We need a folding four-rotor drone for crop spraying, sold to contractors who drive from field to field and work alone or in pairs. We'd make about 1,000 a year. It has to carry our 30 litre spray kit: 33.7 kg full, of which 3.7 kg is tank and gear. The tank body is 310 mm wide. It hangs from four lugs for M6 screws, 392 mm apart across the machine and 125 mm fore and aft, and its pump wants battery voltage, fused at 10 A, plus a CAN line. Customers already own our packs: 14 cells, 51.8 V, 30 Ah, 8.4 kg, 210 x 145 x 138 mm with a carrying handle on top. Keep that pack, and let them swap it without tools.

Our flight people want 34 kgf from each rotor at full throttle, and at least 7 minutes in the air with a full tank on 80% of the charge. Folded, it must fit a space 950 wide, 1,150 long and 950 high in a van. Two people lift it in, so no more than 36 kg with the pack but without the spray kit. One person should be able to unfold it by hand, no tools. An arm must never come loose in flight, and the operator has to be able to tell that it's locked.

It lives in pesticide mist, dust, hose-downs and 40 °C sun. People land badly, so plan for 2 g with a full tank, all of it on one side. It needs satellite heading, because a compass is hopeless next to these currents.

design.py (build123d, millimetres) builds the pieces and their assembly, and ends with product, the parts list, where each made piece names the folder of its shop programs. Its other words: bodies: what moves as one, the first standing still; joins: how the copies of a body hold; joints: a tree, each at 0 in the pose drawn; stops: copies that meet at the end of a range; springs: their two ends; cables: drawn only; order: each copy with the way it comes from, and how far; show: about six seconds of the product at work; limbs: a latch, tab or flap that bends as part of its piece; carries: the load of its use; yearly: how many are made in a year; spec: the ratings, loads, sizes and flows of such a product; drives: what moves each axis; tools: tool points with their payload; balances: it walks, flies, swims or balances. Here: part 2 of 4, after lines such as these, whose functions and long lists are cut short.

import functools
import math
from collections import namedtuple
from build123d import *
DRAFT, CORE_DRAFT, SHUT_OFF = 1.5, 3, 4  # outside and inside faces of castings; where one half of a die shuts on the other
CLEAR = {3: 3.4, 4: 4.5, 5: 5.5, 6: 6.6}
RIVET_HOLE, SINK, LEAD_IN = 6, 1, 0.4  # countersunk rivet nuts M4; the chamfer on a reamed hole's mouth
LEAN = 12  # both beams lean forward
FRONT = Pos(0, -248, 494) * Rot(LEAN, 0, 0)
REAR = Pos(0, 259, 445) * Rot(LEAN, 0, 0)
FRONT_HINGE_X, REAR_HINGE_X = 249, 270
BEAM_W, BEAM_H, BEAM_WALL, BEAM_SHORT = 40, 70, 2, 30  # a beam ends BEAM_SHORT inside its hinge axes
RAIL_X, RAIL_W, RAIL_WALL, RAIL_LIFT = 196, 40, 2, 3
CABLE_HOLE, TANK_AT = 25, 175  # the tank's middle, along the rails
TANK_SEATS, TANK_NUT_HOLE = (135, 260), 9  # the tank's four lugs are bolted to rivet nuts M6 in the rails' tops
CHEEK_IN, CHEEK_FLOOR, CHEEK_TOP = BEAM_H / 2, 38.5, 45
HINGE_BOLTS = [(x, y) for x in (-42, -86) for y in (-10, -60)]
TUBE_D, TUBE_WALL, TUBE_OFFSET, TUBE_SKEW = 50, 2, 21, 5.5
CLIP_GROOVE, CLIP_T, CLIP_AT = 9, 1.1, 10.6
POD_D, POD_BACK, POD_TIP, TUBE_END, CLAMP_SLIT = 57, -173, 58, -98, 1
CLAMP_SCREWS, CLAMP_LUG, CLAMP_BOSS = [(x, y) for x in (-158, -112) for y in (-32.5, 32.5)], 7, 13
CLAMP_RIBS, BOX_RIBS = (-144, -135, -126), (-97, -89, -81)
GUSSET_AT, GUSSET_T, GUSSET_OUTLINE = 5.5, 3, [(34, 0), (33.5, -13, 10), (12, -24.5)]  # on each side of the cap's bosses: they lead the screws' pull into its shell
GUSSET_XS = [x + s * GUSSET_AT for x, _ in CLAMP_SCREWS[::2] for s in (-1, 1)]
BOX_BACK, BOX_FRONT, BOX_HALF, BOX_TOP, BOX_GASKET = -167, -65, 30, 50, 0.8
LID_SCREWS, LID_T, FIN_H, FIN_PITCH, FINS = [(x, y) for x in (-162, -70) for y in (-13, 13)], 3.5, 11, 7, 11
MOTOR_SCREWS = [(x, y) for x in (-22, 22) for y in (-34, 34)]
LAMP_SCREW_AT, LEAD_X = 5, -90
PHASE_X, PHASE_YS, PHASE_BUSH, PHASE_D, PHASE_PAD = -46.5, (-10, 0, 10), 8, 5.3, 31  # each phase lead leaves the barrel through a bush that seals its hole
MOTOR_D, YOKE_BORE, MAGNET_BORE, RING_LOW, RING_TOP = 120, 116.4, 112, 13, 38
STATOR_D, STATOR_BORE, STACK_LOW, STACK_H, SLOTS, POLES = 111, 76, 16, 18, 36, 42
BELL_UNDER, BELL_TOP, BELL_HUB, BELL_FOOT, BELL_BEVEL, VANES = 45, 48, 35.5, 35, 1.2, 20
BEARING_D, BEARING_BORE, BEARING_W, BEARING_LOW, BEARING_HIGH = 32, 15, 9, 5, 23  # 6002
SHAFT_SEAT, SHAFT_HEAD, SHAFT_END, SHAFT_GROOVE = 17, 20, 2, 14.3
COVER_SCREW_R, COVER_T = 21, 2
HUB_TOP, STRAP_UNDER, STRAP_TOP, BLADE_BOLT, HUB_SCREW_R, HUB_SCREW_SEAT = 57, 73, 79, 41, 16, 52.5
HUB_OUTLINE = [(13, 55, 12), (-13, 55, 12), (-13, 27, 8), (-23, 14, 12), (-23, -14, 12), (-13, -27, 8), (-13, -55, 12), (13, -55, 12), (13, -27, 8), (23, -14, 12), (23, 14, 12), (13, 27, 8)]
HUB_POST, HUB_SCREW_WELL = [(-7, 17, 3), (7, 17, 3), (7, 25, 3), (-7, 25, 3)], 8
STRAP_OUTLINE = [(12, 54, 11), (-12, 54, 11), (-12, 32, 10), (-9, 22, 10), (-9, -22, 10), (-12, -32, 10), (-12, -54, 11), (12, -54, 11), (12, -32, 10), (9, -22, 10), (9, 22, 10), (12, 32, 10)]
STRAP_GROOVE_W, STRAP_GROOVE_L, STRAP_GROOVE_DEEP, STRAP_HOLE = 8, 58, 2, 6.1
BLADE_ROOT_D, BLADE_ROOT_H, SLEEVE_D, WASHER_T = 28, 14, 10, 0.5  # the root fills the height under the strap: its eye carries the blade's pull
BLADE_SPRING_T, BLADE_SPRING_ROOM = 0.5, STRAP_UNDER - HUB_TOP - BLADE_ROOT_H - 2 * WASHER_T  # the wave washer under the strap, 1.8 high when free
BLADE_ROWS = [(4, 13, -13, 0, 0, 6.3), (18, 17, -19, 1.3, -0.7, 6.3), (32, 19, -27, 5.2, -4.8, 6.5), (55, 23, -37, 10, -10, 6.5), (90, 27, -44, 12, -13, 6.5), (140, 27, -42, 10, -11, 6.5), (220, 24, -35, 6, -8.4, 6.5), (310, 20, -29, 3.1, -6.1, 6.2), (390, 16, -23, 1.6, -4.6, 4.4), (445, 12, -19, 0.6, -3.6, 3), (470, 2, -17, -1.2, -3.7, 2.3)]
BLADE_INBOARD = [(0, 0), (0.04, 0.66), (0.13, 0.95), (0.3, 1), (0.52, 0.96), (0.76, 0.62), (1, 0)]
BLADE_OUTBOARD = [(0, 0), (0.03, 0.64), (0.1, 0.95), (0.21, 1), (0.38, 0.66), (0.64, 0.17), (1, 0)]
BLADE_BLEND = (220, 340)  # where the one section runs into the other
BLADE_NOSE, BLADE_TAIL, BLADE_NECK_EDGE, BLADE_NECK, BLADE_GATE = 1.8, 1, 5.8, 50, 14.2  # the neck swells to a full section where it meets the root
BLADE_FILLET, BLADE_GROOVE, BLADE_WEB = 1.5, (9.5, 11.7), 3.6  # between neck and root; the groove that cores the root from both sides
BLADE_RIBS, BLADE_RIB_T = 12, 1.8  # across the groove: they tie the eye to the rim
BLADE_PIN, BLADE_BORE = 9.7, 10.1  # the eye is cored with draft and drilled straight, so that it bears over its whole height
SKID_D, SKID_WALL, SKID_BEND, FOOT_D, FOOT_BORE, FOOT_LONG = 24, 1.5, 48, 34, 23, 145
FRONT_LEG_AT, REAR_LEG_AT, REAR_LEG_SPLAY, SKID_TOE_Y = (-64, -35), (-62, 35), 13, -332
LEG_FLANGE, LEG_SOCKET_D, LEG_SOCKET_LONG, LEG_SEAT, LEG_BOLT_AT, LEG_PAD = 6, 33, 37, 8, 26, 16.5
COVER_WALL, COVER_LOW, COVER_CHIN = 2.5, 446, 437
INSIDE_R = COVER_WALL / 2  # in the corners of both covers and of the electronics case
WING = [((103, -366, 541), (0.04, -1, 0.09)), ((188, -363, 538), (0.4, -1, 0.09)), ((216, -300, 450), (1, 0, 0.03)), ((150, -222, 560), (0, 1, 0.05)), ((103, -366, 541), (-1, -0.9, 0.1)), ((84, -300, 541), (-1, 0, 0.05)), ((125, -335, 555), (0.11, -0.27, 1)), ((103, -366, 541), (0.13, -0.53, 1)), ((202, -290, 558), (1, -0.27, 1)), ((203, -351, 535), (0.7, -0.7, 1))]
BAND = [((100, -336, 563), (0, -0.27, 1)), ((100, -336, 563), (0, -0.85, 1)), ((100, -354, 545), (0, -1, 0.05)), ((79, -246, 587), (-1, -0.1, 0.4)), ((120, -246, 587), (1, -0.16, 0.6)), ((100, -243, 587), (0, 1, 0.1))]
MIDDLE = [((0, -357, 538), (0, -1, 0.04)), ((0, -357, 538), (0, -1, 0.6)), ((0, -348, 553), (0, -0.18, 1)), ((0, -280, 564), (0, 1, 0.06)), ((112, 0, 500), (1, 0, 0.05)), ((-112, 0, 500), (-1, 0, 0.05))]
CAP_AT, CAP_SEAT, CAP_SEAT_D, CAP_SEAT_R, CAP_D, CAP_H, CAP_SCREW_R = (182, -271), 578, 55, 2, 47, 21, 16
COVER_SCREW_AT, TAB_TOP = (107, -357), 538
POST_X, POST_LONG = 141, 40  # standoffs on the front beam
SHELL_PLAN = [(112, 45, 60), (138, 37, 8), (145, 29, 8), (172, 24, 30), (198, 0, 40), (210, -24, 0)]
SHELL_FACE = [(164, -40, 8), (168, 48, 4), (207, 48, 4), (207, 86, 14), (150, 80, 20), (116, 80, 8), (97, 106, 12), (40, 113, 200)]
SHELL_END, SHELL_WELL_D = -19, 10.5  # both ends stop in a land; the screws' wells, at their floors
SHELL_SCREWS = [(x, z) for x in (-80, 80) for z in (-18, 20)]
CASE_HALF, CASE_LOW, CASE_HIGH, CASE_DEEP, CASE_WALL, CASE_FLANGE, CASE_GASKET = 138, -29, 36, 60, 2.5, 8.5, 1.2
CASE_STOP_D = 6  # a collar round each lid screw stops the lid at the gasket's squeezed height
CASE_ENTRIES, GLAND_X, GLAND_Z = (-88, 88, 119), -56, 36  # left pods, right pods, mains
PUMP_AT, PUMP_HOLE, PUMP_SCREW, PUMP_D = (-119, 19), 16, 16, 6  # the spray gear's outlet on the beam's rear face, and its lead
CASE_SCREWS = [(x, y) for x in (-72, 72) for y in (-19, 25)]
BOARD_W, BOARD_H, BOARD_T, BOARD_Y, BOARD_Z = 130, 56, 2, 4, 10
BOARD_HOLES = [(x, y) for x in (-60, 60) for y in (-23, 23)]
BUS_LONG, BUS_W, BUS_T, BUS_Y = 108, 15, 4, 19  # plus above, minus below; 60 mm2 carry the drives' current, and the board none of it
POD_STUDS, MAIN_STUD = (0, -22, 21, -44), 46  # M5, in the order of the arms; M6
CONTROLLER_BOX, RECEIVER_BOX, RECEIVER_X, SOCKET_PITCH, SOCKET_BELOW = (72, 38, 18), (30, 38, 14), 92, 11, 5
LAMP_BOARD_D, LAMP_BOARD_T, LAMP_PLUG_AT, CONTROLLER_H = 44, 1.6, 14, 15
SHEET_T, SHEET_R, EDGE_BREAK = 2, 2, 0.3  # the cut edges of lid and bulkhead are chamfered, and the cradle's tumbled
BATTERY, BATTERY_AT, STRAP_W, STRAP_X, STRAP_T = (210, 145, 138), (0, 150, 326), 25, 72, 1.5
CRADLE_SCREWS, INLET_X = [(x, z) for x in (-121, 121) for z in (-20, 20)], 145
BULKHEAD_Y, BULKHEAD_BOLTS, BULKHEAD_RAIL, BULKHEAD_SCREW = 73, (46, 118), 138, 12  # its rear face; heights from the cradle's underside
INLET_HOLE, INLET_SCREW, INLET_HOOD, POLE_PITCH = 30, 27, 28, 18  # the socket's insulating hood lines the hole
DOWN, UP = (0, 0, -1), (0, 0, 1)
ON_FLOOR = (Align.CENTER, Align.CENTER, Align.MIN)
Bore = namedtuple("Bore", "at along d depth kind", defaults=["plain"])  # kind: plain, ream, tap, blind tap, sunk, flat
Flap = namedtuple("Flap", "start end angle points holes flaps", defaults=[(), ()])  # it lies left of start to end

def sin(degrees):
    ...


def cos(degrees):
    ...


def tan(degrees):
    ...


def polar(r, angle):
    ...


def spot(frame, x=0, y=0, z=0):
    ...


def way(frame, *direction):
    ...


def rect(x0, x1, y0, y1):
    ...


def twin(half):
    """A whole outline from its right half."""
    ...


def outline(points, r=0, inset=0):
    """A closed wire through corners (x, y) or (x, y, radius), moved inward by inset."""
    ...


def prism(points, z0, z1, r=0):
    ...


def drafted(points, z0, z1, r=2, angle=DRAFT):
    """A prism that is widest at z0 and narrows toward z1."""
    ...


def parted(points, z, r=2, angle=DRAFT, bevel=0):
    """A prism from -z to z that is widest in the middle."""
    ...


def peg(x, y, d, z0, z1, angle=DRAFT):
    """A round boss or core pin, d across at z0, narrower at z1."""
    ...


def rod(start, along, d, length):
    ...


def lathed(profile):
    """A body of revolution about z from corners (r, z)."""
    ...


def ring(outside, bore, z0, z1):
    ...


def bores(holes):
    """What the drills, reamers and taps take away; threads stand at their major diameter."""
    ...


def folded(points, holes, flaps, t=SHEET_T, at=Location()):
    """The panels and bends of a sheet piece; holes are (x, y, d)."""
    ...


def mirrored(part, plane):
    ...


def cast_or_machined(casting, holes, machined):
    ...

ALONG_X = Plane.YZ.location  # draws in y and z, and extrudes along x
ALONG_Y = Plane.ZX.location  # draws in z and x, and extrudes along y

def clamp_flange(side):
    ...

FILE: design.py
CLAMP_PINS = [peg(x, y, CLEAR[4] + 0.8, -CLAMP_SLIT + 1, -CLAMP_SLIT - CLAMP_LUG - 1, CORE_DRAFT) for x, y in CLAMP_SCREWS]


def clamp_gussets():
    with BuildPart() as gussets:
        add([drafted(rect(x - GUSSET_T / 2, x + GUSSET_T / 2, -50, 50), -CLAMP_SLIT, -TUBE_D / 2, 0) for x in GUSSET_XS])
        add(ALONG_X * prism(twin(GUSSET_OUTLINE), POD_BACK, TUBE_END), mode=Mode.INTERSECT)
        add(rod((POD_BACK, 0, 0), (1, 0, 0), POD_D - 1, -POD_BACK), mode=Mode.SUBTRACT)
    return gussets.solids()


def make_pod_clamp():
    gussets = clamp_gussets()
    with BuildPart() as clamp:
        add([ALONG_X * ring(POD_D, TUBE_D, POD_BACK - 5, TUBE_END + 5), *(ALONG_X * lathed([(26, x - 2), (30.5, x - 1.2), (30.5, x + 1.2), (26, x + 2)]) for x in CLAMP_RIBS)])
        add(drafted(rect(POD_BACK, TUBE_END - 1, -50, 50), -CLAMP_SLIT, -40, 0), mode=Mode.INTERSECT)
        add([drafted(clamp_flange(s), -CLAMP_SLIT, -CLAMP_SLIT - 3, 5) for s in (-1, 1)])
        add([peg(x, y, 11.5, -CLAMP_SLIT, -CLAMP_SLIT - CLAMP_LUG) for x, y in CLAMP_SCREWS])
        add([drafted(rect(x - GUSSET_AT, x + GUSSET_AT, math.copysign(26, y), y), -CLAMP_SLIT, -CLAMP_SLIT - CLAMP_LUG, 0) for x, y in CLAMP_SCREWS])  # webs from the bosses to the shell
        add(gussets)
        add(CLAMP_PINS, mode=Mode.SUBTRACT)
    return clamp.part


BOX_RIM = rect(BOX_BACK, BOX_FRONT, -BOX_HALF, BOX_HALF)
LID_UNDER = BOX_TOP + BOX_GASKET
LID_PINS = [peg(x, y, CLEAR[3] + 0.5, LID_UNDER + LID_T + 1, LID_UNDER - 1, 3.5) for x, y in LID_SCREWS]


def make_controller_lid():
    first = (BOX_BACK + BOX_FRONT - (FINS - 1) * FIN_PITCH) / 2
    with BuildPart() as lid:
        add(drafted(BOX_RIM, LID_UNDER, LID_UNDER + LID_T, 6, CORE_DRAFT))
        add([drafted(rect(first + k * FIN_PITCH - 1.5, first + k * FIN_PITCH + 1.5, -28.5, 28.5), LID_UNDER + LID_T, LID_UNDER + LID_T + FIN_H, 1.2, CORE_DRAFT) for k in range(FINS)])
        add(LID_PINS, mode=Mode.SUBTRACT)
    return lid.part


BOX_GASKET_T = 1
BOX_GASKET_WINDOW = [(x, s * y, 1.5) for s in (1, -1) for x, y in [(BOX_BACK + 9, 17), (BOX_BACK + 3.2, 17), (BOX_BACK + 3.2, 26.8), (BOX_FRONT - 3.2, 26.8), (BOX_FRONT - 3.2, 17), (BOX_FRONT - 9, 17)][::s]]


def gasket(rim, r, window, holes, thick):
    with BuildPart() as seal:
        with BuildSketch():
            add(Face(outline(rim, r)))
            add(Face(outline(window)), mode=Mode.SUBTRACT)
            with Locations(*holes):
                Circle(CLEAR[3] / 2, mode=Mode.SUBTRACT)
        extrude(amount=thick)
    return seal.part


def make_controller_gasket():
    return gasket(BOX_RIM, 6, BOX_GASKET_WINDOW, LID_SCREWS, BOX_GASKET_T)


CARRIER_D, CARRIER_TOP, CARRIER_RIM, CARRIER_FLOOR = 118, 34, 9, 3.5
COVER_SCREWS = [polar(COVER_SCREW_R, a) for a in (0, 120, 240)]
CARRIER_WINDOWS = [*(Rot(0, 0, a) * drafted(rect(48, 54.5, -7, 7), RING_LOW, -2, 2.5, CORE_DRAFT) for a in range(-135, 150, 30)), drafted(rect(PHASE_X - 5.2, PHASE_X + 5.2, -15.5, 15.5), RING_LOW, -2, 4.5, CORE_DRAFT)]
CARRIER_HOLES = [*(Bore((x, y, 0), UP, 4, 12, "tap") for x, y in MOTOR_SCREWS), *(Bore((x, y, 0), UP, 3, 6, "blind tap") for x, y in COVER_SCREWS)]


@functools.cache
def carrier_casting():
    """A vented dish with the bearings' hub in the middle and the stator's ring round it."""
    with BuildPart() as carrier:
        add(lathed([(15.6, 0), (46, 0), (CARRIER_D / 2 + 0.4, CARRIER_RIM), (CARRIER_D / 2 + 0.3, RING_LOW - 1), (56.5, RING_LOW - 1), (46, CARRIER_FLOOR), (40.4, CARRIER_FLOOR), (40, STACK_LOW + 0.4), (38.8, STACK_LOW + 0.4), (38.4, CARRIER_TOP), (35.2, CARRIER_TOP), (34.4, CARRIER_FLOOR), (20.5, CARRIER_FLOOR), (19.5, CARRIER_TOP), (13, CARRIER_TOP), (13.1, CARRIER_TOP - 2.4), (14.6, CARRIER_TOP - 2.4)]))
        add([Rot(0, 0, a) * drafted(rect(18, 36, -1.9, 1.9), 3, 29, 0.9) for a in range(30, 360, 60)])
        add([peg(x, y, 9, 3, 10) for x, y in MOTOR_SCREWS] + [peg(x, y, 7.5, 3, 10) for x, y in COVER_SCREWS])
        add(CARRIER_WINDOWS, mode=Mode.SUBTRACT)
    return carrier.part


def make_stator_carrier(machined=True):
    with BuildPart() as carrier:
        add(carrier_casting())
        if machined:
            add(lathed([(0, 0), (BEARING_D / 2 + 0.5, 0), (BEARING_D / 2, 0.5), (BEARING_D / 2, BEARING_HIGH + BEARING_W), (0, BEARING_HIGH + BEARING_W)]), mode=Mode.SUBTRACT)
            add(lathed([(STATOR_BORE / 2 - 0.02, STACK_LOW), (44, STACK_LOW), (44, CARRIER_TOP), (STATOR_BORE / 2 - 0.52, CARRIER_TOP), (STATOR_BORE / 2 - 0.02, CARRIER_TOP - 0.5)]), mode=Mode.SUBTRACT)
            add([ring(130, CARRIER_D, 0, RING_LOW), *bores(CARRIER_HOLES)], mode=Mode.SUBTRACT)
    return carrier.part


HUB_SCREWS = [polar(HUB_SCREW_R, a) for a in range(45, 360, 90)]
BELL_HOLES = [Bore((x, y, BELL_TOP), DOWN, 4, 11.5, "tap") for x, y in HUB_SCREWS]
BELL_CORE = peg(0, 0, 16, BELL_HUB - 1, BELL_TOP + 1, 2)


@functools.cache
def bell_casting():
    """A plate on twenty vanes, which carry the magnet ring and throw cooling air out between them."""
    vane = drafted(rect(38, 59.6, -2, 2), BELL_UNDER, RING_TOP - 0.4, 1.2) - prism(rect(30, 54.8, -5, 5), 30, RING_TOP + 1)  # clears the windings by 2
    vane += drafted(rect(55, 58.9, -1.7, 1.7), RING_TOP, BELL_FOOT, 1)
    with BuildPart() as bell:
        add(lathed([(0, BELL_UNDER), (MOTOR_D / 2 + 0.4, BELL_UNDER), (MOTOR_D / 2 + 0.3, BELL_TOP + 0.4), (0, BELL_TOP + 0.4)]))
        add([Rot(0, 0, k * 360 / VANES) * vane for k in range(VANES)])
        add([peg(0, 0, 26, BELL_UNDER, BELL_HUB), *(peg(x, y, 8.5, BELL_UNDER, BELL_UNDER - 6.5) for x, y in HUB_SCREWS)])
        add([Rot(0, 0, a) * drafted(rect(11.5, 40, -1.4, 1.4), BELL_UNDER, BELL_UNDER - 5, 0.8) for a in range(0, 360, 90)])
        add(BELL_CORE, mode=Mode.SUBTRACT)
    return bell.part


def make_motor_bell(machined=True):
    with BuildPart() as bell:
        add(bell_casting())
        if machined:
            add(lathed([(0, 0), (MOTOR_D / 2, 0), (MOTOR_D / 2, BELL_TOP - BELL_BEVEL), (MOTOR_D / 2 - BELL_BEVEL, BELL_TOP), (0, BELL_TOP)]), mode=Mode.INTERSECT)
            add([ring(130, YOKE_BORE - 0.04, BELL_FOOT - 1, RING_TOP), ring(SHAFT_SEAT, 0, BELL_HUB - 1, BELL_TOP + 1), *bores(BELL_HOLES)], mode=Mode.SUBTRACT)
    return bell.part


SHAFT_PILOT = SHAFT_HEAD - 0.04  # centres the propeller's hub
JOURNAL, SHAFT_FIT, SHAFT_TOP, SHAFT_SHOULDER = BEARING_BORE + 0.01, SHAFT_SEAT + 0.04, BELL_TOP + 3, BEARING_HIGH + BEARING_W  # k5 in the bearings, pressed in the bell


def make_motor_shaft():
    journal, fit, head = JOURNAL / 2, SHAFT_FIT / 2, SHAFT_PILOT / 2
    with BuildPart() as shaft:
        add(lathed([(0, SHAFT_END), (journal - 0.5, SHAFT_END), (journal, SHAFT_END + 0.5), (journal, SHAFT_SHOULDER), (fit - 0.3, SHAFT_SHOULDER), (fit, SHAFT_SHOULDER + 0.8), (fit, BELL_TOP), (head, BELL_TOP), (head, SHAFT_TOP - 0.5), (head - 0.5, SHAFT_TOP), (0, SHAFT_TOP)]))
        add(ring(20, SHAFT_GROOVE, BEARING_LOW - CLIP_T, BEARING_LOW), mode=Mode.SUBTRACT)
    return shaft.part


SPACER_D, SPACER_BORE = BEARING_D - 0.2, 28


def make_bearing_spacer():
    with BuildPart() as spacer:
        add(ring(SPACER_D, SPACER_BORE, BEARING_LOW + BEARING_W, BEARING_HIGH))
    return spacer.part


INNER_SPACER_D, INNER_SPACER_BORE = 19, BEARING_BORE + 0.2


def make_inner_spacer():
    """As long as the outer one: the shaft is pressed in against an anvil under the lower inner ring, and no force passes the balls."""
    with BuildPart() as spacer:
        add(ring(INNER_SPACER_D, INNER_SPACER_BORE, BEARING_LOW + BEARING_W, BEARING_HIGH))
    return spacer.part


BEARING_COVER_D, BEARING_COVER_FLOOR = 49, 1
BEARING_COVER_HOLES = [Bore((x, y, -COVER_T), UP, CLEAR[3], COVER_T + 0.5) for x, y in COVER_SCREWS]


def make_bearing_cover():
    with BuildPart() as cover:
        add(lathed([(0, -COVER_T), (BEARING_COVER_D / 2, -COVER_T), (BEARING_COVER_D / 2, 0), (SPACER_D / 2, 0), (SPACER_D / 2, BEARING_LOW), (SPACER_BORE / 2, BEARING_LOW), (SPACER_BORE / 2, BEARING_COVER_FLOOR), (0, BEARING_COVER_FLOOR)]))
        add(bores(BEARING_COVER_HOLES), mode=Mode.SUBTRACT)
    return cover.part


SLOT_AT, SLOT_LONG, SLOT_WIDE, END_TURNS = 47.5, 10, 3.6, 3


def make_stator_stack():
    with BuildPart() as stack:
        with BuildSketch(Plane.XY.offset(STACK_LOW)):
            Circle(STATOR_D / 2)
            Circle(STATOR_BORE / 2, mode=Mode.SUBTRACT)
            with PolarLocations(SLOT_AT + SLOT_LONG / 2, SLOTS):
                Rectangle(2 * SLOT_LONG, SLOT_WIDE, mode=Mode.SUBTRACT)
        extrude(amount=STACK_H)
    return stack.part


def make_stator_windings():
    with BuildPart() as windings:
        with BuildSketch(Plane.XY.offset(STACK_LOW)):
            with PolarLocations(SLOT_AT, SLOTS):
                Rectangle(SLOT_LONG, SLOT_WIDE)
        extrude(amount=STACK_H)
        add([ring(107, 84, z, z + END_TURNS) for z in (STACK_LOW - END_TURNS, STACK_LOW + STACK_H)])
    return windings.part


def make_magnet_ring():
    with BuildPart() as rotor:
        add(ring(MOTOR_D, YOKE_BORE, RING_LOW, RING_TOP))
        with BuildSketch(Plane.XY.offset(STACK_LOW - 0.5)):
            with PolarLocations(MAGNET_BORE / 2 + 1.4, POLES):
                Rectangle(2.8, 6.8)
        extrude(amount=STACK_H + 1)
    return rotor.part


def make_controller():
    with BuildPart() as module:
        with Locations(((BOX_BACK + BOX_FRONT) / 2, 0, LID_UNDER - CONTROLLER_H)):
            Box(76, 48, CONTROLLER_H, align=ON_FLOOR)
        fillet(module.edges().filter_by(Axis.Z), 3)
    return module.part


DOME_FLANGE, DOME_R = 3, 1  # its inside corners have half the wall
DOME_HOLES = [Bore((0, s * 24.7, -LAMP_SCREW_AT), (0, -s, 0), 3.1, 3) for s in (-1, 1)]
DOME_INSIDE = lathed([(0, -9), (22.5, -9), (22.3, 0, 0.3), (20.3, 0), (19, 9, DOME_R), (12.5, 11), (11, 14, DOME_R), (0, 14)])


def dome_pocket():
    pocket = drafted(rect(-33, -25.5, -7, 7), 0, 8, 1.5)
    return pocket.fillet(DOME_R, pocket.edges().group_by(Axis.Z)[-1])


def make_lamp_dome(machined=True):
    """z toward the tip, x up the rotor."""
    with BuildPart() as dome:
        add(lathed([(0, -9), (24.65, -9), (24.85, 0), (POD_D / 2, 0), (POD_D / 2 - 0.2, DOME_FLANGE, 1), (22.2, DOME_FLANGE, DOME_R), (21, 10.6, 2), (14, 12.7, DOME_R), (12.5, 16, 1.5), (0, 16)]))
        add([Rot(0, 0, a) * drafted(rect(20.5, 25, -0.9, 0.9), 2, 10, 0.6) for a in range(0, 360, 45) if a != 180])
        add(drafted(rect(-35, -21, -9, 9), 0, 10, 3))
        add([dome_pocket(), DOME_INSIDE], mode=Mode.SUBTRACT)
    return cast_or_machined(dome.part, DOME_HOLES, machined)


def make_lamp_board():
    with BuildPart() as board:
        Cylinder(LAMP_BOARD_D / 2, LAMP_BOARD_T, align=ON_FLOOR)
    return board.part


# ---------------------------------------------------------------- propeller

HUB_HOLES = [Bore((0, y, HUB_TOP), DOWN, 6, HUB_TOP - BELL_TOP + 1, "tap") for y in (-BLADE_BOLT, BLADE_BOLT)]


def make_propeller_hub():
    with BuildPart() as hub:
        extrude(Plane.XY.offset(BELL_TOP) * Face(outline(HUB_OUTLINE)), amount=HUB_TOP - BELL_TOP, dir=UP)
        add([Rot(0, 0, a) * prism(HUB_POST, HUB_TOP, STRAP_UNDER) for a in (0, 180)])
        with Locations(Pos(0, 0, HUB_TOP)):
            Hole(SHAFT_HEAD / 2, HUB_TOP - BELL_TOP)
            with Locations(*HUB_SCREWS):
                CounterBoreHole(CLEAR[4] / 2, HUB_SCREW_WELL / 2, HUB_TOP - HUB_SCREW_SEAT, HUB_TOP - BELL_TOP)
        add(bores(HUB_HOLES), mode=Mode.SUBTRACT)
    return hub.part


def make_hub_strap():
    with BuildPart() as strap:
        extrude(Plane.XY.offset(STRAP_UNDER) * Face(outline(STRAP_OUTLINE)), amount=STRAP_TOP - STRAP_UNDER, dir=UP)
        with BuildSketch(Plane.XY.offset(STRAP_TOP)):
            SlotOverall(STRAP_GROOVE_L, STRAP_GROOVE_W, rotation=90)
        extrude(amount=-STRAP_GROOVE_DEEP, mode=Mode.SUBTRACT)
        with Locations((0, -BLADE_BOLT, STRAP_TOP), (0, BLADE_BOLT, STRAP_TOP)):
            Hole(STRAP_HOLE / 2, STRAP_TOP - STRAP_UNDER)
    return strap.part


def blade_rows():
    """Two rows to each step of the table, on curves through it."""
    knots = list(range(len(BLADE_ROWS)))
    curves = [Edge.make_spline([(row[0], row[i], row[j]) for row in BLADE_ROWS], parameters=knots) for i, j in ((1, 3), (2, 4), (5, 5))]
    rows = []
    for k in range(2 * len(knots) - 1):
        lead, trail, thick = (Vector(c.geom_adaptor().Value(k / 2)) for c in curves)
        rows.append((lead.X, lead.Y, trail.Y, lead.Z, trail.Z, thick.Y))
    return rows


def blade_line(row, side):
    """Points from the leading to the trailing edge: side 1 the back, -1 the face, 0 the camber line."""
    x, lead, trail, high, low, thick = row
    camber = 0.035 * (lead - trail) * min((x - BLADE_ROWS[0][0]) / 50, 1)
    neck = max(1 - (x - BLADE_ROWS[0][0]) / BLADE_NECK, 0) ** 2
    out = min(max((x - BLADE_BLEND[0]) / (BLADE_BLEND[1] - BLADE_BLEND[0]), 0), 1)
    shape = [[a + (b - a) * out for a, b in zip(p, q)] for p, q in zip(BLADE_INBOARD, BLADE_OUTBOARD)]
    edges = [(BLADE_NOSE + (BLADE_TAIL - BLADE_NOSE) * u) * (1 - neck) + BLADE_NECK_EDGE * neck for u, _ in shape]
    return [Vector(x, lead + (trail - lead) * u, high + (low - high) * u + 4 * camber * u * (1 - u) + side * (edge + (thick - edge) * t) / 2) for (u, t), edge in zip(shape, edges)]


def blade_section(row):
    back, face = blade_line(row, 1), blade_line(row, -1)[::-1]
    knots = list(range(len(back)))
    return Wire([Edge.make_spline(back, parameters=knots), Edge.make_line(back[-1], face[0]), Edge.make_spline(face, parameters=knots), Edge.make_line(face[-1], back[0])])


BLADE_HOLES = [Bore((0, 0, BLADE_ROOT_H / 2), DOWN, BLADE_BORE, BLADE_ROOT_H + 1)]


@functools.cache
def blade_moulding():
    half, (inner, outer) = BLADE_ROOT_H / 2, BLADE_GROOVE
    rib = parted(rect(inner - 1, outer + 1, -BLADE_RIB_T / 2, BLADE_RIB_T / 2), half, 0.5, 1)
    with BuildPart() as blade:
        loft([Face(blade_section(row)) for row in blade_rows()])
        add(lathed([(0, -half), (BLADE_ROOT_D / 2 - 0.2, -half), (BLADE_ROOT_D / 2, 0), (BLADE_ROOT_D / 2 - 0.2, half), (0, half)]))
        fillet(blade.faces().filter_by(GeomType.CONE).edges().filter_by(GeomType.BSPLINE), BLADE_FILLET)
        add(parted(rect(-BLADE_GATE, -12, -3.6, 3.6), 3.6, 0.5, 0.6))  # the land of a gate that is large enough to pack the blade
        add([lathed([(inner, s * half), (outer, s * half), (outer - 0.2, s * BLADE_WEB / 2), (inner + 0.2, s * BLADE_WEB / 2)]) for s in (-1, 1)], mode=Mode.SUBTRACT)
        with PolarLocations(0, BLADE_RIBS, 180 / BLADE_RIBS):
            add(rib)
        add(lathed([(0, -half), (BLADE_PIN / 2 + 0.08, -half), (BLADE_PIN / 2, 0), (BLADE_PIN / 2 + 0.08, half), (0, half)]), mode=Mode.SUBTRACT)
    return blade.part


def make_blade_ccw(machined=True):
    return cast_or_machined(blade_moulding(), BLADE_HOLES, machined)


def make_blade_cw(machined=True):
    return mirrored(make_blade_ccw(machined), Plane.XZ)


# ---------------------------------------------------------------- skids

FRONT_FOOT = FRONT * Pos(FRONT_HINGE_X, 0, -CHEEK_TOP)  # the underside of each right block
REAR_FOOT = REAR * Pos(REAR_HINGE_X, 0, -CHEEK_TOP)


def skid_corners():
    """Front leg top, toe, heel and rear leg top of the right skid: they lie in one plane."""
    front, rear = spot(FRONT_FOOT, *FRONT_LEG_AT), spot(REAR_FOOT, *REAR_LEG_AT)
    down = way(REAR, sin(REAR_LEG_SPLAY), 0, -cos(REAR_LEG_SPLAY))
    heel = rear + down * ((FOOT_D / 2 - rear.Z) / down.Z)
    level = (rear - front).cross(down).cross(Vector(UP))
    return front, heel + level * ((SKID_TOE_Y - heel.Y) / level.Y), heel, rear


SKID_CORNERS = skid_corners()
SKID_NORMAL = (SKID_CORNERS[2] - SKID_CORNERS[1]).cross(SKID_CORNERS[0] - SKID_CORNERS[1]).normalized()
SKID_PLANE = Plane(SKID_CORNERS[1], x_dir=SKID_CORNERS[2] - SKID_CORNERS[1], z_dir=SKID_NORMAL)
SKID_FLAT = [SKID_PLANE.to_local_coords(p) for p in SKID_CORNERS]
SKID_LEGS = [(SKID_FLAT[a], (SKID_FLAT[b] - SKID_FLAT[a]).normalized()) for a, b in ((0, 1), (3, 2))]
SKID_TURNS = [SKID_LEGS[0][1].get_angle(Vector(1, 0)), SKID_LEGS[1][1].get_angle(Vector(-1, 0))]
SKID_STRAIGHT = (SKID_BEND * tan(SKID_TURNS[0] / 2), SKID_FLAT[2].X - SKID_BEND * tan(SKID_TURNS[1] / 2))
SKID_HOLES = [Bore(top + down * LEG_BOLT_AT + Vector(0, 0, SKID_D / 2), DOWN, 5, SKID_D + 1) for top, down in SKID_LEGS]


def make_skid():
    ends = [top + down * LEG_SEAT for top, down in SKID_LEGS]
    with BuildPart() as skid:
        with BuildLine():
            FilletPolyline(*((p.X, p.Y) for p in (ends[0], SKID_FLAT[1], SKID_FLAT[2], ends[1])), radius=SKID_BEND)
        with BuildSketch(Plane(ends[0], z_dir=SKID_LEGS[0][1])):
            Circle(SKID_D / 2)
            Circle(SKID_D / 2 - SKID_WALL, mode=Mode.SUBTRACT)
        sweep()
        add(bores(SKID_HOLES), mode=Mode.SUBTRACT)
    return skid.part


def make_skid_sleeve():
    with BuildPart() as sleeve:
        add(ring(FOOT_D, FOOT_BORE, 0, FOOT_LONG))  # stretched onto the tube
    return sleeve.part


# A leg socket's axes: z down the leg, x along its cross bolt
FRONT_LEG = Plane(SKID_CORNERS[0], x_dir=SKID_NORMAL, z_dir=SKID_CORNERS[1] - SKID_CORNERS[0]).location
REAR_LEG = Plane(SKID_CORNERS[3], x_dir=way(REAR, cos(REAR_LEG_SPLAY), 0, sin(REAR_LEG_SPLAY)), z_dir=SKID_CORNERS[2] - SKID_CORNERS[3]).location
FRONT_PAD, REAR_PAD = FRONT_LEG.inverse() * FRONT_FOOT, REAR_LEG.inverse() * REAR_FOOT  # the block's underside, seen from the socket
LEG_CORE = lathed([(0, -20), (8.5, -20), (9.3, LEG_SEAT), (10.6, LEG_SEAT + 2), (11.5, LEG_SOCKET_LONG), (0, LEG_SOCKET_LONG)])


def leg_holes(pad, side):
    return [
        Bore((0, 0, LEG_SOCKET_LONG), DOWN, SKID_D + 0.1, LEG_SOCKET_LONG - LEG_SEAT),
        Bore((LEG_PAD, 0, LEG_BOLT_AT), (-1, 0, 0), CLEAR[4], 2 * LEG_PAD + 1),
        *(Bore(spot(pad, x, side * y), way(pad, *DOWN), CLEAR[6], LEG_FLANGE + 0.5) for x, y in HINGE_BOLTS),
    ]


def leg_socket(pad, side, machined):
    middle = spot(pad, -64, side * -35, -LEG_FLANGE / 2)
    with BuildPart() as socket:
        add(Pos(middle.X, middle.Y) * drafted(rect(-31, 31, -34, 34), -22, 26, 7, 1))
        split(bisect_by=Plane(pad).offset(-LEG_FLANGE), keep=Keep.TOP)
        add([peg(0, 0, LEG_SOCKET_D + 1, -12, LEG_SOCKET_LONG, 1), drafted(rect(-LEG_PAD - 0.6, LEG_PAD + 0.6, -5.5, 5.5), -12, LEG_SOCKET_LONG - 3, 1, 1)])
        split(bisect_by=Plane(pad), keep=Keep.BOTTOM)
        add(LEG_CORE, mode=Mode.SUBTRACT)
    return cast_or_machined(socket.part, leg_holes(pad, side), machined)


def make_front_leg_socket_right(machined=True):
    return leg_socket(FRONT_PAD, 1, machined)


def make_front_leg_socket_left(machined=True):
    return mirrored(make_front_leg_socket_right(machined), Plane.XZ)


def make_rear_leg_socket(machined=True):
    return leg_socket(REAR_PAD, -1, machined)


# ---------------------------------------------------------------- covers


def faceted(faces, inset, r):
    """The convex body behind the faces, moved in by inset, with its edges rounded to r less inset."""
    body = prism(rect(-300, 300, -450, -150), 400, 650)
    for point, normal in faces:
        body = body.split(Plane(point, z_dir=normal).offset(-inset), keep=Keep.BOTTOM).solid()
    return body.fillet(r - inset, [e for e in body.edges() if e.bounding_box().max.Z > 401])


def blended(body, other, r):
    """Both as one, with a fillet where they meet."""
    both = body.fuse(other).solid()
    return both.fillet(r, [e for e in new_edges(body, other, combined=both) if e.bounding_box().max.Z > 401])


POST_TOP = FRONT * Pos(POST_X, 0, BEAM_H / 2 + POST_LONG)

@functools.cache
def cover_body(inset):
    """Two wings with a raised band each, and the lower, set-back middle."""
    root, cap_seat = INSIDE_R + inset, peg(*CAP_AT, CAP_SEAT_D + 1.6 - 2 * inset, 548, CAP_SEAT - inset)
    cap_seat = cap_seat.fillet(max(CAP_SEAT_R - inset, INSIDE_R), cap_seat.edges().group_by(Axis.Z)[-1])
    right = blended(blended(faceted(WING, inset, 5), cap_seat, INSIDE_R), faceted(BAND, inset, 4), root)
    right -= POST_TOP * lathed([(0, COVER_WALL - inset), (4.5 + 0.75 * inset, COVER_WALL - inset), (10.5 + inset, 22), (0, 22)])
    return blended(blended(faceted(MIDDLE, inset, 6), right, root), right.mirror(Plane.YZ), root)


@functools.cache
def cover_opening():
    """All that is left open below the cover: its stepped rim, and the room for the beam and the hinges."""
    rim = Plane.XZ * prism(twin([(300, 380), (300, COVER_LOW + 7), (143, COVER_LOW + 7), (133, COVER_LOW), (104, COVER_LOW), (90, COVER_CHIN)]), 100, 500)
    hinge = [spot(FRONT, 0, y, CHEEK_TOP + 2.5) for y in (-76, 90)]
    return rim + ALONG_X * prism([(hinge[0].Y - 8, 380), (hinge[0].Y, hinge[0].Z, 6), (hinge[1].Y, hinge[1].Z), (hinge[1].Y, 380)], -300, 300)


CAMERA_PORT = Plane.XZ.location * drafted(twin([(66, COVER_CHIN - 8, 0), (46, COVER_CHIN + 20, 8)]), 366, 359.7, 0, 5)
CAP_SCREWS = [(s * CAP_AT[0], CAP_AT[1] + y) for s in (-1, 1) for y in (-CAP_SCREW_R, CAP_SCREW_R)]
COVER_PINS = [
    *(peg(x, y, 3.3, CAP_SEAT + 1, CAP_SEAT - COVER_WALL - 1, 1) for x, y in CAP_SCREWS),
    *(peg(s * CAP_AT[0], CAP_AT[1], 9, CAP_SEAT + 1, CAP_SEAT - COVER_WALL - 1, 1) for s in (-1, 1)),
    *(Pos(s * COVER_SCREW_AT[0], COVER_SCREW_AT[1], TAB_TOP) * lathed([(0, -1), (1.7, -1), (1.8, COVER_WALL), (3.5, COVER_WALL), (3.9, 20), (0, 20)]) for s in (-1, 1)),
]
COVER_HOLES = [Bore(spot(FRONT, x, 0, BEAM_H / 2 + POST_LONG + COVER_WALL), way(FRONT, *DOWN), CLEAR[4], COVER_WALL + 0.5) for x in (-POST_X, POST_X)]


@functools.cache
def cover_moulding():
    wells = [peg(s * COVER_SCREW_AT[0], COVER_SCREW_AT[1], 12, 556, TAB_TOP) & cover_body(COVER_WALL / 2) for s in (-1, 1)]
    with BuildPart() as cover:
        add(cover_body(0))
        add(cover_body(COVER_WALL), mode=Mode.SUBTRACT)
        add(wells)
        add([cover_opening(), CAMERA_PORT, *COVER_PINS], mode=Mode.SUBTRACT)
    return cover.part


def make_front_cover(machined=True):
    return cast_or_machined(cover_moulding(), COVER_HOLES, machined)


def make_antenna_cap():
    with BuildPart() as cap:
        add(lathed([(0, 0), (CAP_D / 2, 0), (CAP_D / 2 - 1, CAP_H, 4), (0, CAP_H)]))
        add(lathed([(0, 0), (CAP_D / 2 - 2.2, 0), (CAP_D / 2 - 3.1, CAP_H - 2.2, 1.8), (0, CAP_H - 2.2)]), mode=Mode.SUBTRACT)
        for y in (-CAP_SCREW_R, CAP_SCREW_R):
            add([peg(0, y, 6.2, CAP_H - 2, 0, 0.7), drafted(rect(-0.9, 0.9, y, y * 1.35), CAP_H - 2, 0, 0.5, 0.5)])
            add(peg(0, y, 2.45, 0, CAP_H - 3.5, 0.5), mode=Mode.SUBTRACT)
    return cap.part


def shell_body(inset):
    """All in front of the rear shell's outer face, less inset."""
    plan = twin([*SHELL_PLAN, (240, -90, 0)][::-1])
    return Solid.extrude(Pos(0, 0, -80) * Face(outline(plan, 0, inset)), (0, 0, 240))


def shell_wells(inset):
    """Rounded at the floor, and where they meet the wall."""
    floor, face, r = BEAM_W / 2 + COVER_WALL - inset, SHELL_PLAN[0][1] - inset, SHELL_WELL_D / 2 + inset
    well = lathed([(0, floor), (r, floor, INSIDE_R), (r + (face - floor) * tan(5), face, INSIDE_R + COVER_WALL - inset), (r + 8, face), (r + 8, 50), (0, 50)])
    return [Pos(x, 0, z) * ALONG_Y * well for x, z in SHELL_SCREWS]


SHELL_TRIM = prism(rect(-300, 300, -100, SHELL_END), -80, 160)
SHELL_PINS = [Pos(x, 0, z) * ALONG_Y * peg(0, 0, CLEAR[4] + 0.2, BEAM_W / 2 + 4, BEAM_W / 2 - 1) for x, z in SHELL_SCREWS]


def make_rear_shell():
    with BuildPart() as shell:
        add(shell_body(0).cut(*shell_wells(0)))
        add(shell_body(COVER_WALL).cut(*shell_wells(COVER_WALL)), mode=Mode.SUBTRACT)
        add(Plane.XZ * drafted(twin(SHELL_FACE), 40, -60, 0, 1), mode=Mode.INTERSECT)
        add([SHELL_TRIM, *SHELL_PINS], mode=Mode.SUBTRACT)
    return shell.part


# ---------------------------------------------------------------- electronics and battery

CASE = FRONT * Pos(0, -BEAM_W / 2, 0) * Rot(90, 0, 0)


def case_rim(z, out=0):
    """The case's outline at z: its roof leans as the beam does, and so lies level."""
    side = z * tan(2) + out
    return rect(-CASE_HALF - side, CASE_HALF + side, CASE_LOW - side, CASE_HIGH + z * tan(LEAN) + out)


def case_body(inset, top):
    body = Solid.make_loft([Pos(0, 0, z) * outline(case_rim(z, -inset), 8 - inset) for z in (inset, top)], ruled=True)
    return body.fillet(INSIDE_R + CASE_WALL - inset, body.edges().group_by(Axis.Z)[0])


CASE_RIM = case_rim(CASE_DEEP, CASE_FLANGE)
CASE_LID_SCREWS = [*((x, y) for x in (CASE_RIM[0][0] + 4.8, CASE_RIM[1][0] - 4.8) for y in (-20, 38)), *((x, y) for x in (-52, 52) for y in (CASE_RIM[0][1] + 4.8, CASE_RIM[2][1] - 4.8))]
CASE_PINS = [*(peg(x, 0, CABLE_HOLE + 0.2, CASE_WALL + 1, -1) for x in CASE_ENTRIES), peg(*PUMP_AT, PUMP_HOLE + 0.2, CASE_WALL + 1, -1), *(peg(x, y, CLEAR[4] + 0.2, CASE_WALL + 1, -1) for x, y in CASE_SCREWS)]
ROOF = Pos(spot(CASE, 0, CASE_HIGH + GLAND_Z * tan(LEAN), GLAND_Z))
CASE_HOLES = [Bore(spot(CASE.inverse() * ROOF, GLAND_X), way(CASE.inverse(), *DOWN), 12, 3)]


def case_web(x, y):
    """Ties a lid screw's boss to the nearest wall."""
    return rect(x, x - math.copysign(8, x), y - 2.8, y + 2.8) if abs(x) > CASE_HALF else rect(x - 2.8, x + 2.8, y, y - math.copysign(8, y))


@functools.cache
def case_moulding():
    with BuildPart() as case:
        add([case_body(0, CASE_DEEP), drafted(CASE_RIM, CASE_DEEP, CASE_DEEP - 3, 12)])
        fillet(case.faces().filter_by(Plane.XY).sort_by(Axis.Z)[1].inner_wires()[0].edges(), INSIDE_R)
        add([peg(x, y, 7.4, CASE_DEEP - 2, CASE_DEEP - 11) for x, y in CASE_LID_SCREWS])
        add([drafted(case_web(x, y), CASE_DEEP - 2, CASE_DEEP - 10.5, 0.5) for x, y in CASE_LID_SCREWS])
        add(case_body(CASE_WALL, CASE_DEEP + 1), mode=Mode.SUBTRACT)
        add([peg(x, y + BOARD_Y, 6.8, CASE_WALL, BOARD_Z, 1) for x, y in BOARD_HOLES])
        fillet([wire.edge() for wire in case.faces().filter_by(Plane.XY).sort_by(Axis.Z)[1].inner_wires()], INSIDE_R / 2)
        add([peg(x, y + BOARD_Y, 2.5, BOARD_Z, 1.8, 0.5) for x, y in BOARD_HOLES], mode=Mode.SUBTRACT)
        add([peg(x, y, CASE_STOP_D, CASE_DEEP, CASE_DEEP + CASE_GASKET) for x, y in CASE_LID_SCREWS])
        fillet([wire.edge() for wire in case.faces().filter_by(Plane.XY).group_by(Axis.Z)[-2][0].inner_wires() if len(wire.edges()) == 1], INSIDE_R / 2)
        add([*(peg(x, y, 2.5, CASE_DEEP + CASE_GASKET, CASE_DEEP - 9, 0.5) for x, y in CASE_LID_SCREWS), *CASE_PINS], mode=Mode.SUBTRACT)
    return case.part


def make_electronics_case(machined=True):
    return cast_or_machined(case_moulding(), CASE_HOLES, machined)


CASE_GASKET_T, CASE_GASKET_WINDOW = 2, [(*p, 5.5) for p in case_rim(CASE_DEEP, -CASE_WALL)]


def make_case_gasket():
    """Soft closed-cell EPDM, 35 kPa at a quarter's squeeze, which the lid presses without bowing; it is notched from outside round the collars."""
    with BuildPart() as seal:
        with BuildSketch():
            add(Face(outline(CASE_RIM, 12)))
            add(Face(outline(CASE_GASKET_WINDOW)), mode=Mode.SUBTRACT)
            for x, y in CASE_LID_SCREWS:
                outside = (x + math.copysign(CASE_FLANGE, x), y) if abs(x) > CASE_HALF else (x, y + math.copysign(CASE_FLANGE, y))
                SlotCenterPoint(outside, (x, y), CASE_STOP_D, mode=Mode.SUBTRACT)
        extrude(amount=CASE_GASKET_T)
    return seal.part


CASE_LID = CASE * Pos(0, 0, CASE_DEEP + CASE_GASKET)
TAB_AXIS = spot(CASE_LID, 0, 0, SHEET_T + SHEET_R)
TAB_ROOT = (TAB_TOP - SHEET_T - SHEET_R - TAB_AXIS.Z) / cos(LEAN)
TAB_HOLE = TAB_AXIS.Y - TAB_ROOT * sin(LEAN) - COVER_SCREW_AT[1]
TAB_W = 14
TAB_EDGES = [(x - TAB_W / 2, x + TAB_W / 2) for x in (COVER_SCREW_AT[0], -COVER_SCREW_AT[0])]
CASE_LID_SHEET = (
    [*((*p, 12) for p in CASE_RIM[:3]), *(p for a, b in TAB_EDGES for p in ((b, CASE_RIM[2][1]), (b, TAB_ROOT), (a, TAB_ROOT), (a, CASE_RIM[2][1]))), (*CASE_RIM[3], 12)],
    [(x, y, CLEAR[3]) for x, y in CASE_LID_SCREWS],
    [Flap((a, TAB_ROOT), (b, TAB_ROOT), 90 - LEAN, [(0, 0), (TAB_W, 0), (TAB_W, TAB_HOLE + 5, 6.5), (0, TAB_HOLE + 5, 6.5)], [(TAB_W / 2, TAB_HOLE, 4.2)]) for a, b in TAB_EDGES],
)


def make_case_lid():
    with BuildPart() as lid:
        add(folded(*CASE_LID_SHEET))
    return lid.part


def make_power_board():
    with BuildPart() as board:
        with BuildSketch():
            Rectangle(BOARD_W, BOARD_H)
            with Locations(*BOARD_HOLES):
                Circle(1.6, mode=Mode.SUBTRACT)
        extrude(amount=BOARD_T)
    return board.part


BUS_HOLES = [*(Bore((x, 0, BUS_T), DOWN, 5, BUS_T + 1) for x in POD_STUDS), Bore((MAIN_STUD, 0, BUS_T), DOWN, 6, BUS_T + 1)]


def make_bus_bar():
    with BuildPart() as bar:
        Box(BUS_LONG, BUS_W, BUS_T, align=ON_FLOOR)
        add(bores(BUS_HOLES), mode=Mode.SUBTRACT)
    return bar.part


def lug(stud, wide, thick, reach, d, long, angle):
    """A crimped cable lug whose barrel is bent up."""
    with BuildPart() as part:
        add([prism(rect(-wide / 2, reach, -wide / 2, wide / 2), 0, thick, 3), rod((reach, 0, 0.5), (cos(angle), 0, sin(angle)), d, long)])
        split(bisect_by=Plane.XY, keep=Keep.TOP)
        add(ring(stud + 0.3, 0, 0, thick), mode=Mode.SUBTRACT)
    return part.part


def lug_mouth(stud, wide, thick, reach, d, long, angle):
    """Where the lead enters, and its direction."""
    return (reach + long * cos(angle), 0, 0.5 + long * sin(angle)), (cos(angle), 0, sin(angle))


def make_pump_outlet():
    with BuildPart() as outlet:
        with BuildSketch():
            SlotOverall(2 * PUMP_SCREW + 12, 22)
            with GridLocations(2 * PUMP_SCREW, 0, 2, 1):
                Circle(CLEAR[4] / 2, mode=Mode.SUBTRACT)
        extrude(amount=3)
        add([ring(PUMP_HOLE - 0.4, 0, -10, 0), ring(18, 13, 3, 14), prism(rect(-1, 1, 5, 7), 3, 14)])
    return outlet.part


PAD_W, PAD_D, PAD_T = 68, 36, 3


def make_damping_pad():
    with BuildPart() as pad:
        with BuildSketch():
            RectangleRounded(PAD_W, PAD_D, 4)
        extrude(amount=PAD_T)
    return pad.part


CRADLE = Pos(*BATTERY_AT) * Pos(0, 0, -SHEET_T)


def cradle_sheet():
    """A floor with two lips, and two walls that guide the pack down; their flanges lie on the rear beam and on the bulkhead."""
    half, deep, bend = BATTERY[0] / 2 - 1, BATTERY[1] / 2 - 1, SHEET_T + SHEET_R
    near, front, foot, top = STRAP_X - STRAP_W / 2 - 5, BULKHEAD_Y + bend - BATTERY_AT[1], BULKHEAD_BOLTS[0] - bend - 10, BULKHEAD_BOLTS[1] - bend + 10
    lip = [(0, 0), (2 * near, 0), (2 * near, 20, 6), (0, 20, 6)]
    low, high = (spot(CRADLE.inverse() * REAR, 0, -BEAM_W / 2 - bend, z) for z in (-30, 30))
    wall = [(-deep + 8, 0), (deep - 8, 0), (deep - 8, 20, 6), (low.Y - 3, low.Z - bend - 8, 0), (low.Y, low.Z - bend), (high.Y, high.Z - bend), (high.Y - 20, high.Z - bend, 10), (high.Y - 45, top, 10), (front, top), (front, foot), (-deep + 8, foot, 3)]
    reach = CRADLE_SCREWS[-1][0] - half - bend - SHEET_R
    back, fore = (([(0, 0), (long, 0), (long, reach + 7, 4), (0, reach + 7, 4)], [(at, reach, CLEAR[4]) for at in (10, long - 10)]) for long in (60, top - foot))
    fore[1].extend(((top - foot) / 2 + z / cos(LEAN), reach, 9) for _, z in CRADLE_SCREWS[:2])  # the driver's way to the screws in the beam
    right = [(deep - 8 - p[0], *p[1:]) for p in wall]
    left = [(deep - 8 + p[0], *p[1:]) for p in wall]
    window = [(deep - 8, top / 2 + 2, 90)]
    flaps = [
        *(Flap((-s * near, s * deep), (s * near, s * deep), 90, lip) for s in (1, -1)),
        Flap((half, deep - 8), (half, -deep + 8), 90, right, window, [Flap(right[4], right[5], -90, *back), Flap(right[8], right[9], -90, *fore)]),
        Flap((-half, -deep + 8), (-half, deep - 8), 90, left, window, [Flap(left[5], left[4], -90, *back), Flap(left[9], left[8], -90, *fore)]),
    ]
    floor = [(half, -deep + 8), (half, deep - 8), (half - 8, deep - 8), (half - 8, deep), (-half + 8, deep), (-half + 8, deep - 8), (-half, deep - 8), (-half, -deep + 8), (-half + 8, -deep + 8), (-half + 8, -deep), (half - 8, -deep), (half - 8, -deep + 8)]
    return floor, [(0, 0, 100)], flaps


BULKHEAD_HOLES = [(x, y) for x in (CRADLE_SCREWS[0][0], CRADLE_SCREWS[-1][0]) for y in BULKHEAD_BOLTS]


def bulkhead_sheet():
    """Hangs the cradle's front from both rails, braces it sideways, and parts the battery from the tank."""
    edge, low, high, foot = RAIL_X - RAIL_W / 2 - SHEET_T - SHEET_R, BULKHEAD_RAIL - 18, BULKHEAD_RAIL + 18, BULKHEAD_BOLTS[0] - 10
    flange = [(0, 0), (high - low, 0), (high - low, BULKHEAD_SCREW + 8, 4), (0, BULKHEAD_SCREW + 8, 4)], [(at, BULKHEAD_SCREW, CLEAR[4]) for at in (8, high - low - 8)]
    plate = twin([(129, foot, 6), (135, low - 30, 10), (edge - 6, low), (edge, low), (edge, high)])
    holes = [*((x, y, CLEAR[4]) for x, y in BULKHEAD_HOLES), *((x, (foot + high) / 2, 76) for x in (-56, 56))]
    return plate, holes, [Flap((edge, high), (edge, low), 90, *flange), Flap((-edge, low), (-edge, high), 90, *flange)]


def make_bulkhead():
    with BuildPart() as bulkhead:
        add(folded(*bulkhead_sheet()))
    return bulkhead.part


def make_battery_cradle():
    with BuildPart() as cradle:
        add(folded(*cradle_sheet()))
    return cradle.part


def make_battery():
    with BuildPart() as pack:
        Box(*BATTERY, align=ON_FLOOR)
        fillet(pack.edges(), 5)
        with BuildSketch(Plane.XZ):  # the carrying handle
            add(Face(outline(rect(-56, 56, BATTERY[2] - 14, BATTERY[2] + 32), 12)))
            add(Face(outline(rect(-50, 50, BATTERY[2] - 8, BATTERY[2] + 26), 6)), mode=Mode.SUBTRACT)
        extrude(amount=10, both=True)
    return pack.part


def make_battery_strap():
    hoop = [(*p, r) for p, r in zip(rect(-BATTERY[1] / 2, BATTERY[1] / 2, -SHEET_T, BATTERY[2]), (1, 1, 5, 5))]
    with BuildPart() as strap:
        with BuildSketch(Plane.YZ):
            add(Face(outline(hoop, inset=-STRAP_T)))
            add(Face(outline(hoop)), mode=Mode.SUBTRACT)
        extrude(amount=STRAP_W / 2, both=True)
        add(prism(rect(-STRAP_W / 2 - 3, STRAP_W / 2 + 3, -20, 20), BATTERY[2], BATTERY[2] + 9, 2))  # the cam buckle
        add(prism(rect(-STRAP_W / 2, STRAP_W / 2, -16, 8), BATTERY[2] + 6, BATTERY[2] + 9, 1), mode=Mode.SUBTRACT)
    return strap.part


def make_battery_inlet():
    """Its solder cups lie in the hood, whose leads leave sideways."""
    with BuildPart() as inlet:
        with BuildSketch():
            RectangleRounded(INLET_HOLE + 2, 2 * INLET_SCREW + 12, 5)
            with Locations((0, -INLET_SCREW), (0, INLET_SCREW)):
                Circle(CLEAR[4] / 2, mode=Mode.SUBTRACT)
        extrude(amount=3)
        with BuildSketch():
            RectangleRounded(24, 42, 5)
        extrude(amount=20)
        add(ring(INLET_HOLE - 0.4, 0, -INLET_HOOD, 0))
        with BuildSketch(Plane.XY.offset(20)):
            RectangleRounded(19, 37, 3)
        extrude(amount=-14, mode=Mode.SUBTRACT)
        add(Plane.XZ * prism([(12, 12), (12.8, 12), (12.8, 13), (12, 17)], -5, 5))  # the latch's tooth
    return inlet.part


def make_battery_plug():
    with BuildPart() as plug:
        with BuildSketch(Plane.XY.offset(6)):
            RectangleRounded(18.8, 36.8, 3)
        extrude(amount=14)
        with BuildSketch(Plane.XY.offset(20)):
            RectangleRounded(24, 42, 5)
        extrude(amount=28)
        add(Plane.XZ * prism([(12, 28), (13, 28), (13, 11.9), (12.1, 11.9), (12.1, 11), (13, 9), (14.5, 9), (14.5, 42), (13, 42), (13, 30), (12, 30)], -5, 5))  # its latch, which a thumb rocks open
    return plug.part


def module(long, wide, high):
    """A sealed electronic unit with keyed sockets in both ends."""
    with BuildPart() as unit:
        Box(long, wide, high, align=ON_FLOOR)
        fillet(unit.edges().filter_by(Axis.Z), 3)
        with Locations((0, 0, high - SOCKET_BELOW)):
            with GridLocations(long, SOCKET_PITCH, 2, 3):
                Box(6, 8, 5, mode=Mode.SUBTRACT)
    return unit.part


def make_radio_antenna():
    with BuildPart() as antenna:
        Box(14, 60, 1.5, align=ON_FLOOR)
    return antenna.part


def make_antenna():
    with BuildPart() as antenna:
        add(lathed([(0, -8), (4, -8), (4, 0), (12.5, 0), (12, 17, 3), (0, 17)]))
    return antenna.part


# ---------------------------------------------------------------- standard parts

CAP_HEADS = {3: (5.5, 2.5), 4: (7, 3), 5: (8.5, 4), 6: (10, 5)}  # head, key
BUTTON_HEADS = {3: (5.7, 1.65, 2), 4: (7.6, 2.2, 2.5), 5: (9.5, 2.75, 3)}  # head, height, key
NUTS = {4: (7, 5), 5: (8, 6.2), 6: (10, 7)}  # across flats, height


def hexagon(flats, z0, z1):
    return prism([polar(flats / 2 / cos(30), a) for a in range(0, 360, 60)], z0, z1)


def screw(profile, key, top, deep):
    with BuildPart() as part:
        add(lathed(profile))
        add(hexagon(key, top - deep, top), mode=Mode.SUBTRACT)
    return part.part


def shank(d, length):
    return [(0, -length), (0.4 * d, -length), (d / 2, -length + 0.1 * d), (d / 2, 0)]


def cap_screw(d, length):
    head, key = CAP_HEADS[d]
    return screw([*shank(d, length), (head / 2, 0), (head / 2, 0.9 * d), (head / 2 - 0.1 * d, d), (0, d)], key, d, 0.55 * d)


def button_screw(d, length):
    head, high, key = BUTTON_HEADS[d]
    return screw([*shank(d, length), (head / 2, 0), (head / 2, 0.15 * high), (0.45 * head, 0.4 * high), (0.34 * head, 0.78 * high), (0.21 * head, high), (0, high)], key, high, 0.6 * high)


def tapping_screw(length):
    with BuildPart() as part:
        add(lathed([(0, -length), (0.3, -length), (1.45, 2.3 - length), (1.45, 0), (2.75, 0), (2.75, 1.4), (1.8, 2.4), (0, 2.4)]))
        with Locations((0, 0, 2.4)):
            Box(2.8, 0.7, 2.6, mode=Mode.SUBTRACT)
            Box(0.7, 2.8, 2.6, mode=Mode.SUBTRACT)
    return part.part


def shoulder_screw(d, shoulder, thread, long, head, high, key):
    top = shoulder + high
    return screw([*shank(thread, long), (d / 2 - 0.02, 0), (d / 2 - 0.02, shoulder), (head / 2, shoulder), (head / 2, top - 0.5), (head / 2 - 0.5, top), (0, top)], key, top, 0.55 * high)


def nut(d, high=None):
    flats, full = NUTS[d]
    with BuildPart() as part:
        add(hexagon(flats, 0, high or 0.75 * full))
        if not high:
            add(lathed([(0, 0), (0.47 * flats, 0), (0.47 * flats, 0.8 * full), (0.4 * flats, full), (0, full)]))
        add(ring(d, 0, 0, full), mode=Mode.SUBTRACT)
    return part.part


def turned(*profile):
    with BuildPart() as part:
        add(lathed(profile))
    return part.part


def dowel(d, length):
    return turned((0, 0), (0.4 * d, 0), (d / 2, 0.1 * d), (d / 2, length - 0.1 * d), (0.4 * d, length), (0, length))


def open_ring(outside, bore, thick, mouth):
    with BuildPart() as clip:
        add(ring(outside, bore, 0, thick))
        add(prism(rect(0, outside, -mouth / 2, mouth / 2), 0, thick), mode=Mode.SUBTRACT)
    return clip.part


def make_rivet_nut():
    return turned((2.35, 0), (RIVET_HOLE / 2 + SINK, 0), (RIVET_HOLE / 2, -SINK), (RIVET_HOLE / 2, -8.3), (2.6, -8.7), (2, -8.7), (2, -4), (2.35, -4))


def make_tank_nut():
    r = TANK_NUT_HOLE / 2
    return turned((3.6, 1.5), (6.5, 1.5), (6.5, 0), (r, 0), (r, -10.7), (r - 0.5, -11.2), (3, -11.2), (3, -4.7), (3.6, -4.7))


def stud(d, length):
    """Its head is pressed flush into the bar."""
    return turned((0, 0), (d / 2, 0), (d / 2, length - 0.1 * d), (0.4 * d, length), (0, length))


def grommet(hole, bore, panel, lip, leads):
    """A blind grommet whose skin is pierced and stretched round each lead (x, y, d)."""
    with BuildPart() as part:
        add(lathed([(bore / 2, -panel - 2), (hole / 2 + lip, -panel - 2), (hole / 2 + lip, -panel), (hole / 2, -panel), (hole / 2, 0), (hole / 2 + lip, 0), (hole / 2 + lip, 2, 1), (0, 2), (0, 1), (bore / 2, 1)]))
        add([rod((x, y, 0), UP, d, 3) for x, y, d in leads], mode=Mode.SUBTRACT)
    return part.part


def make_blade_spring():
    crest = BLADE_SPRING_ROOM - BLADE_SPRING_T
    wave = [(-11, 0), (-7.5, 0), (-2.5, crest), (2.5, crest), (7.5, 0), (11, 0)]
    with BuildPart() as washer:
        add(ring(21, 10.5, 0, 2))
        add(Plane.XZ * prism([*wave, *((x, z + BLADE_SPRING_T) for x, z in reversed(wave))], -11, 11), mode=Mode.INTERSECT)
    return washer.part


def make_standoff():
    with BuildPart() as post:
        add([hexagon(7, 0, POST_LONG), ring(4, 0, -8, 0)])
        add(ring(4, 0, POST_LONG - 8, POST_LONG), mode=Mode.SUBTRACT)
    return post.part


def make_o_ring():
    with BuildPart() as seal:
        Torus(25.5, 0.75)
    return seal.part


# ---------------------------------------------------------------- places

FLIP, SIDES = Rot(180, 0, 0), (1, -1)
BLADE_Z = HUB_TOP + WASHER_T + BLADE_ROOT_H / 2


def across(place):
    """The same place on the left side; its y is reversed."""
    plane, image = Plane(place), lambda v: (-v.X, v.Y, v.Z)
    return Plane(image(plane.origin), x_dir=image(plane.x_dir), z_dir=image(plane.z_dir)).location


def seat(frame, at, out):
    """The place of a screw, nut or pin whose z points along out."""
    return frame * Plane(Vector(at), z_dir=Vector(out)).location
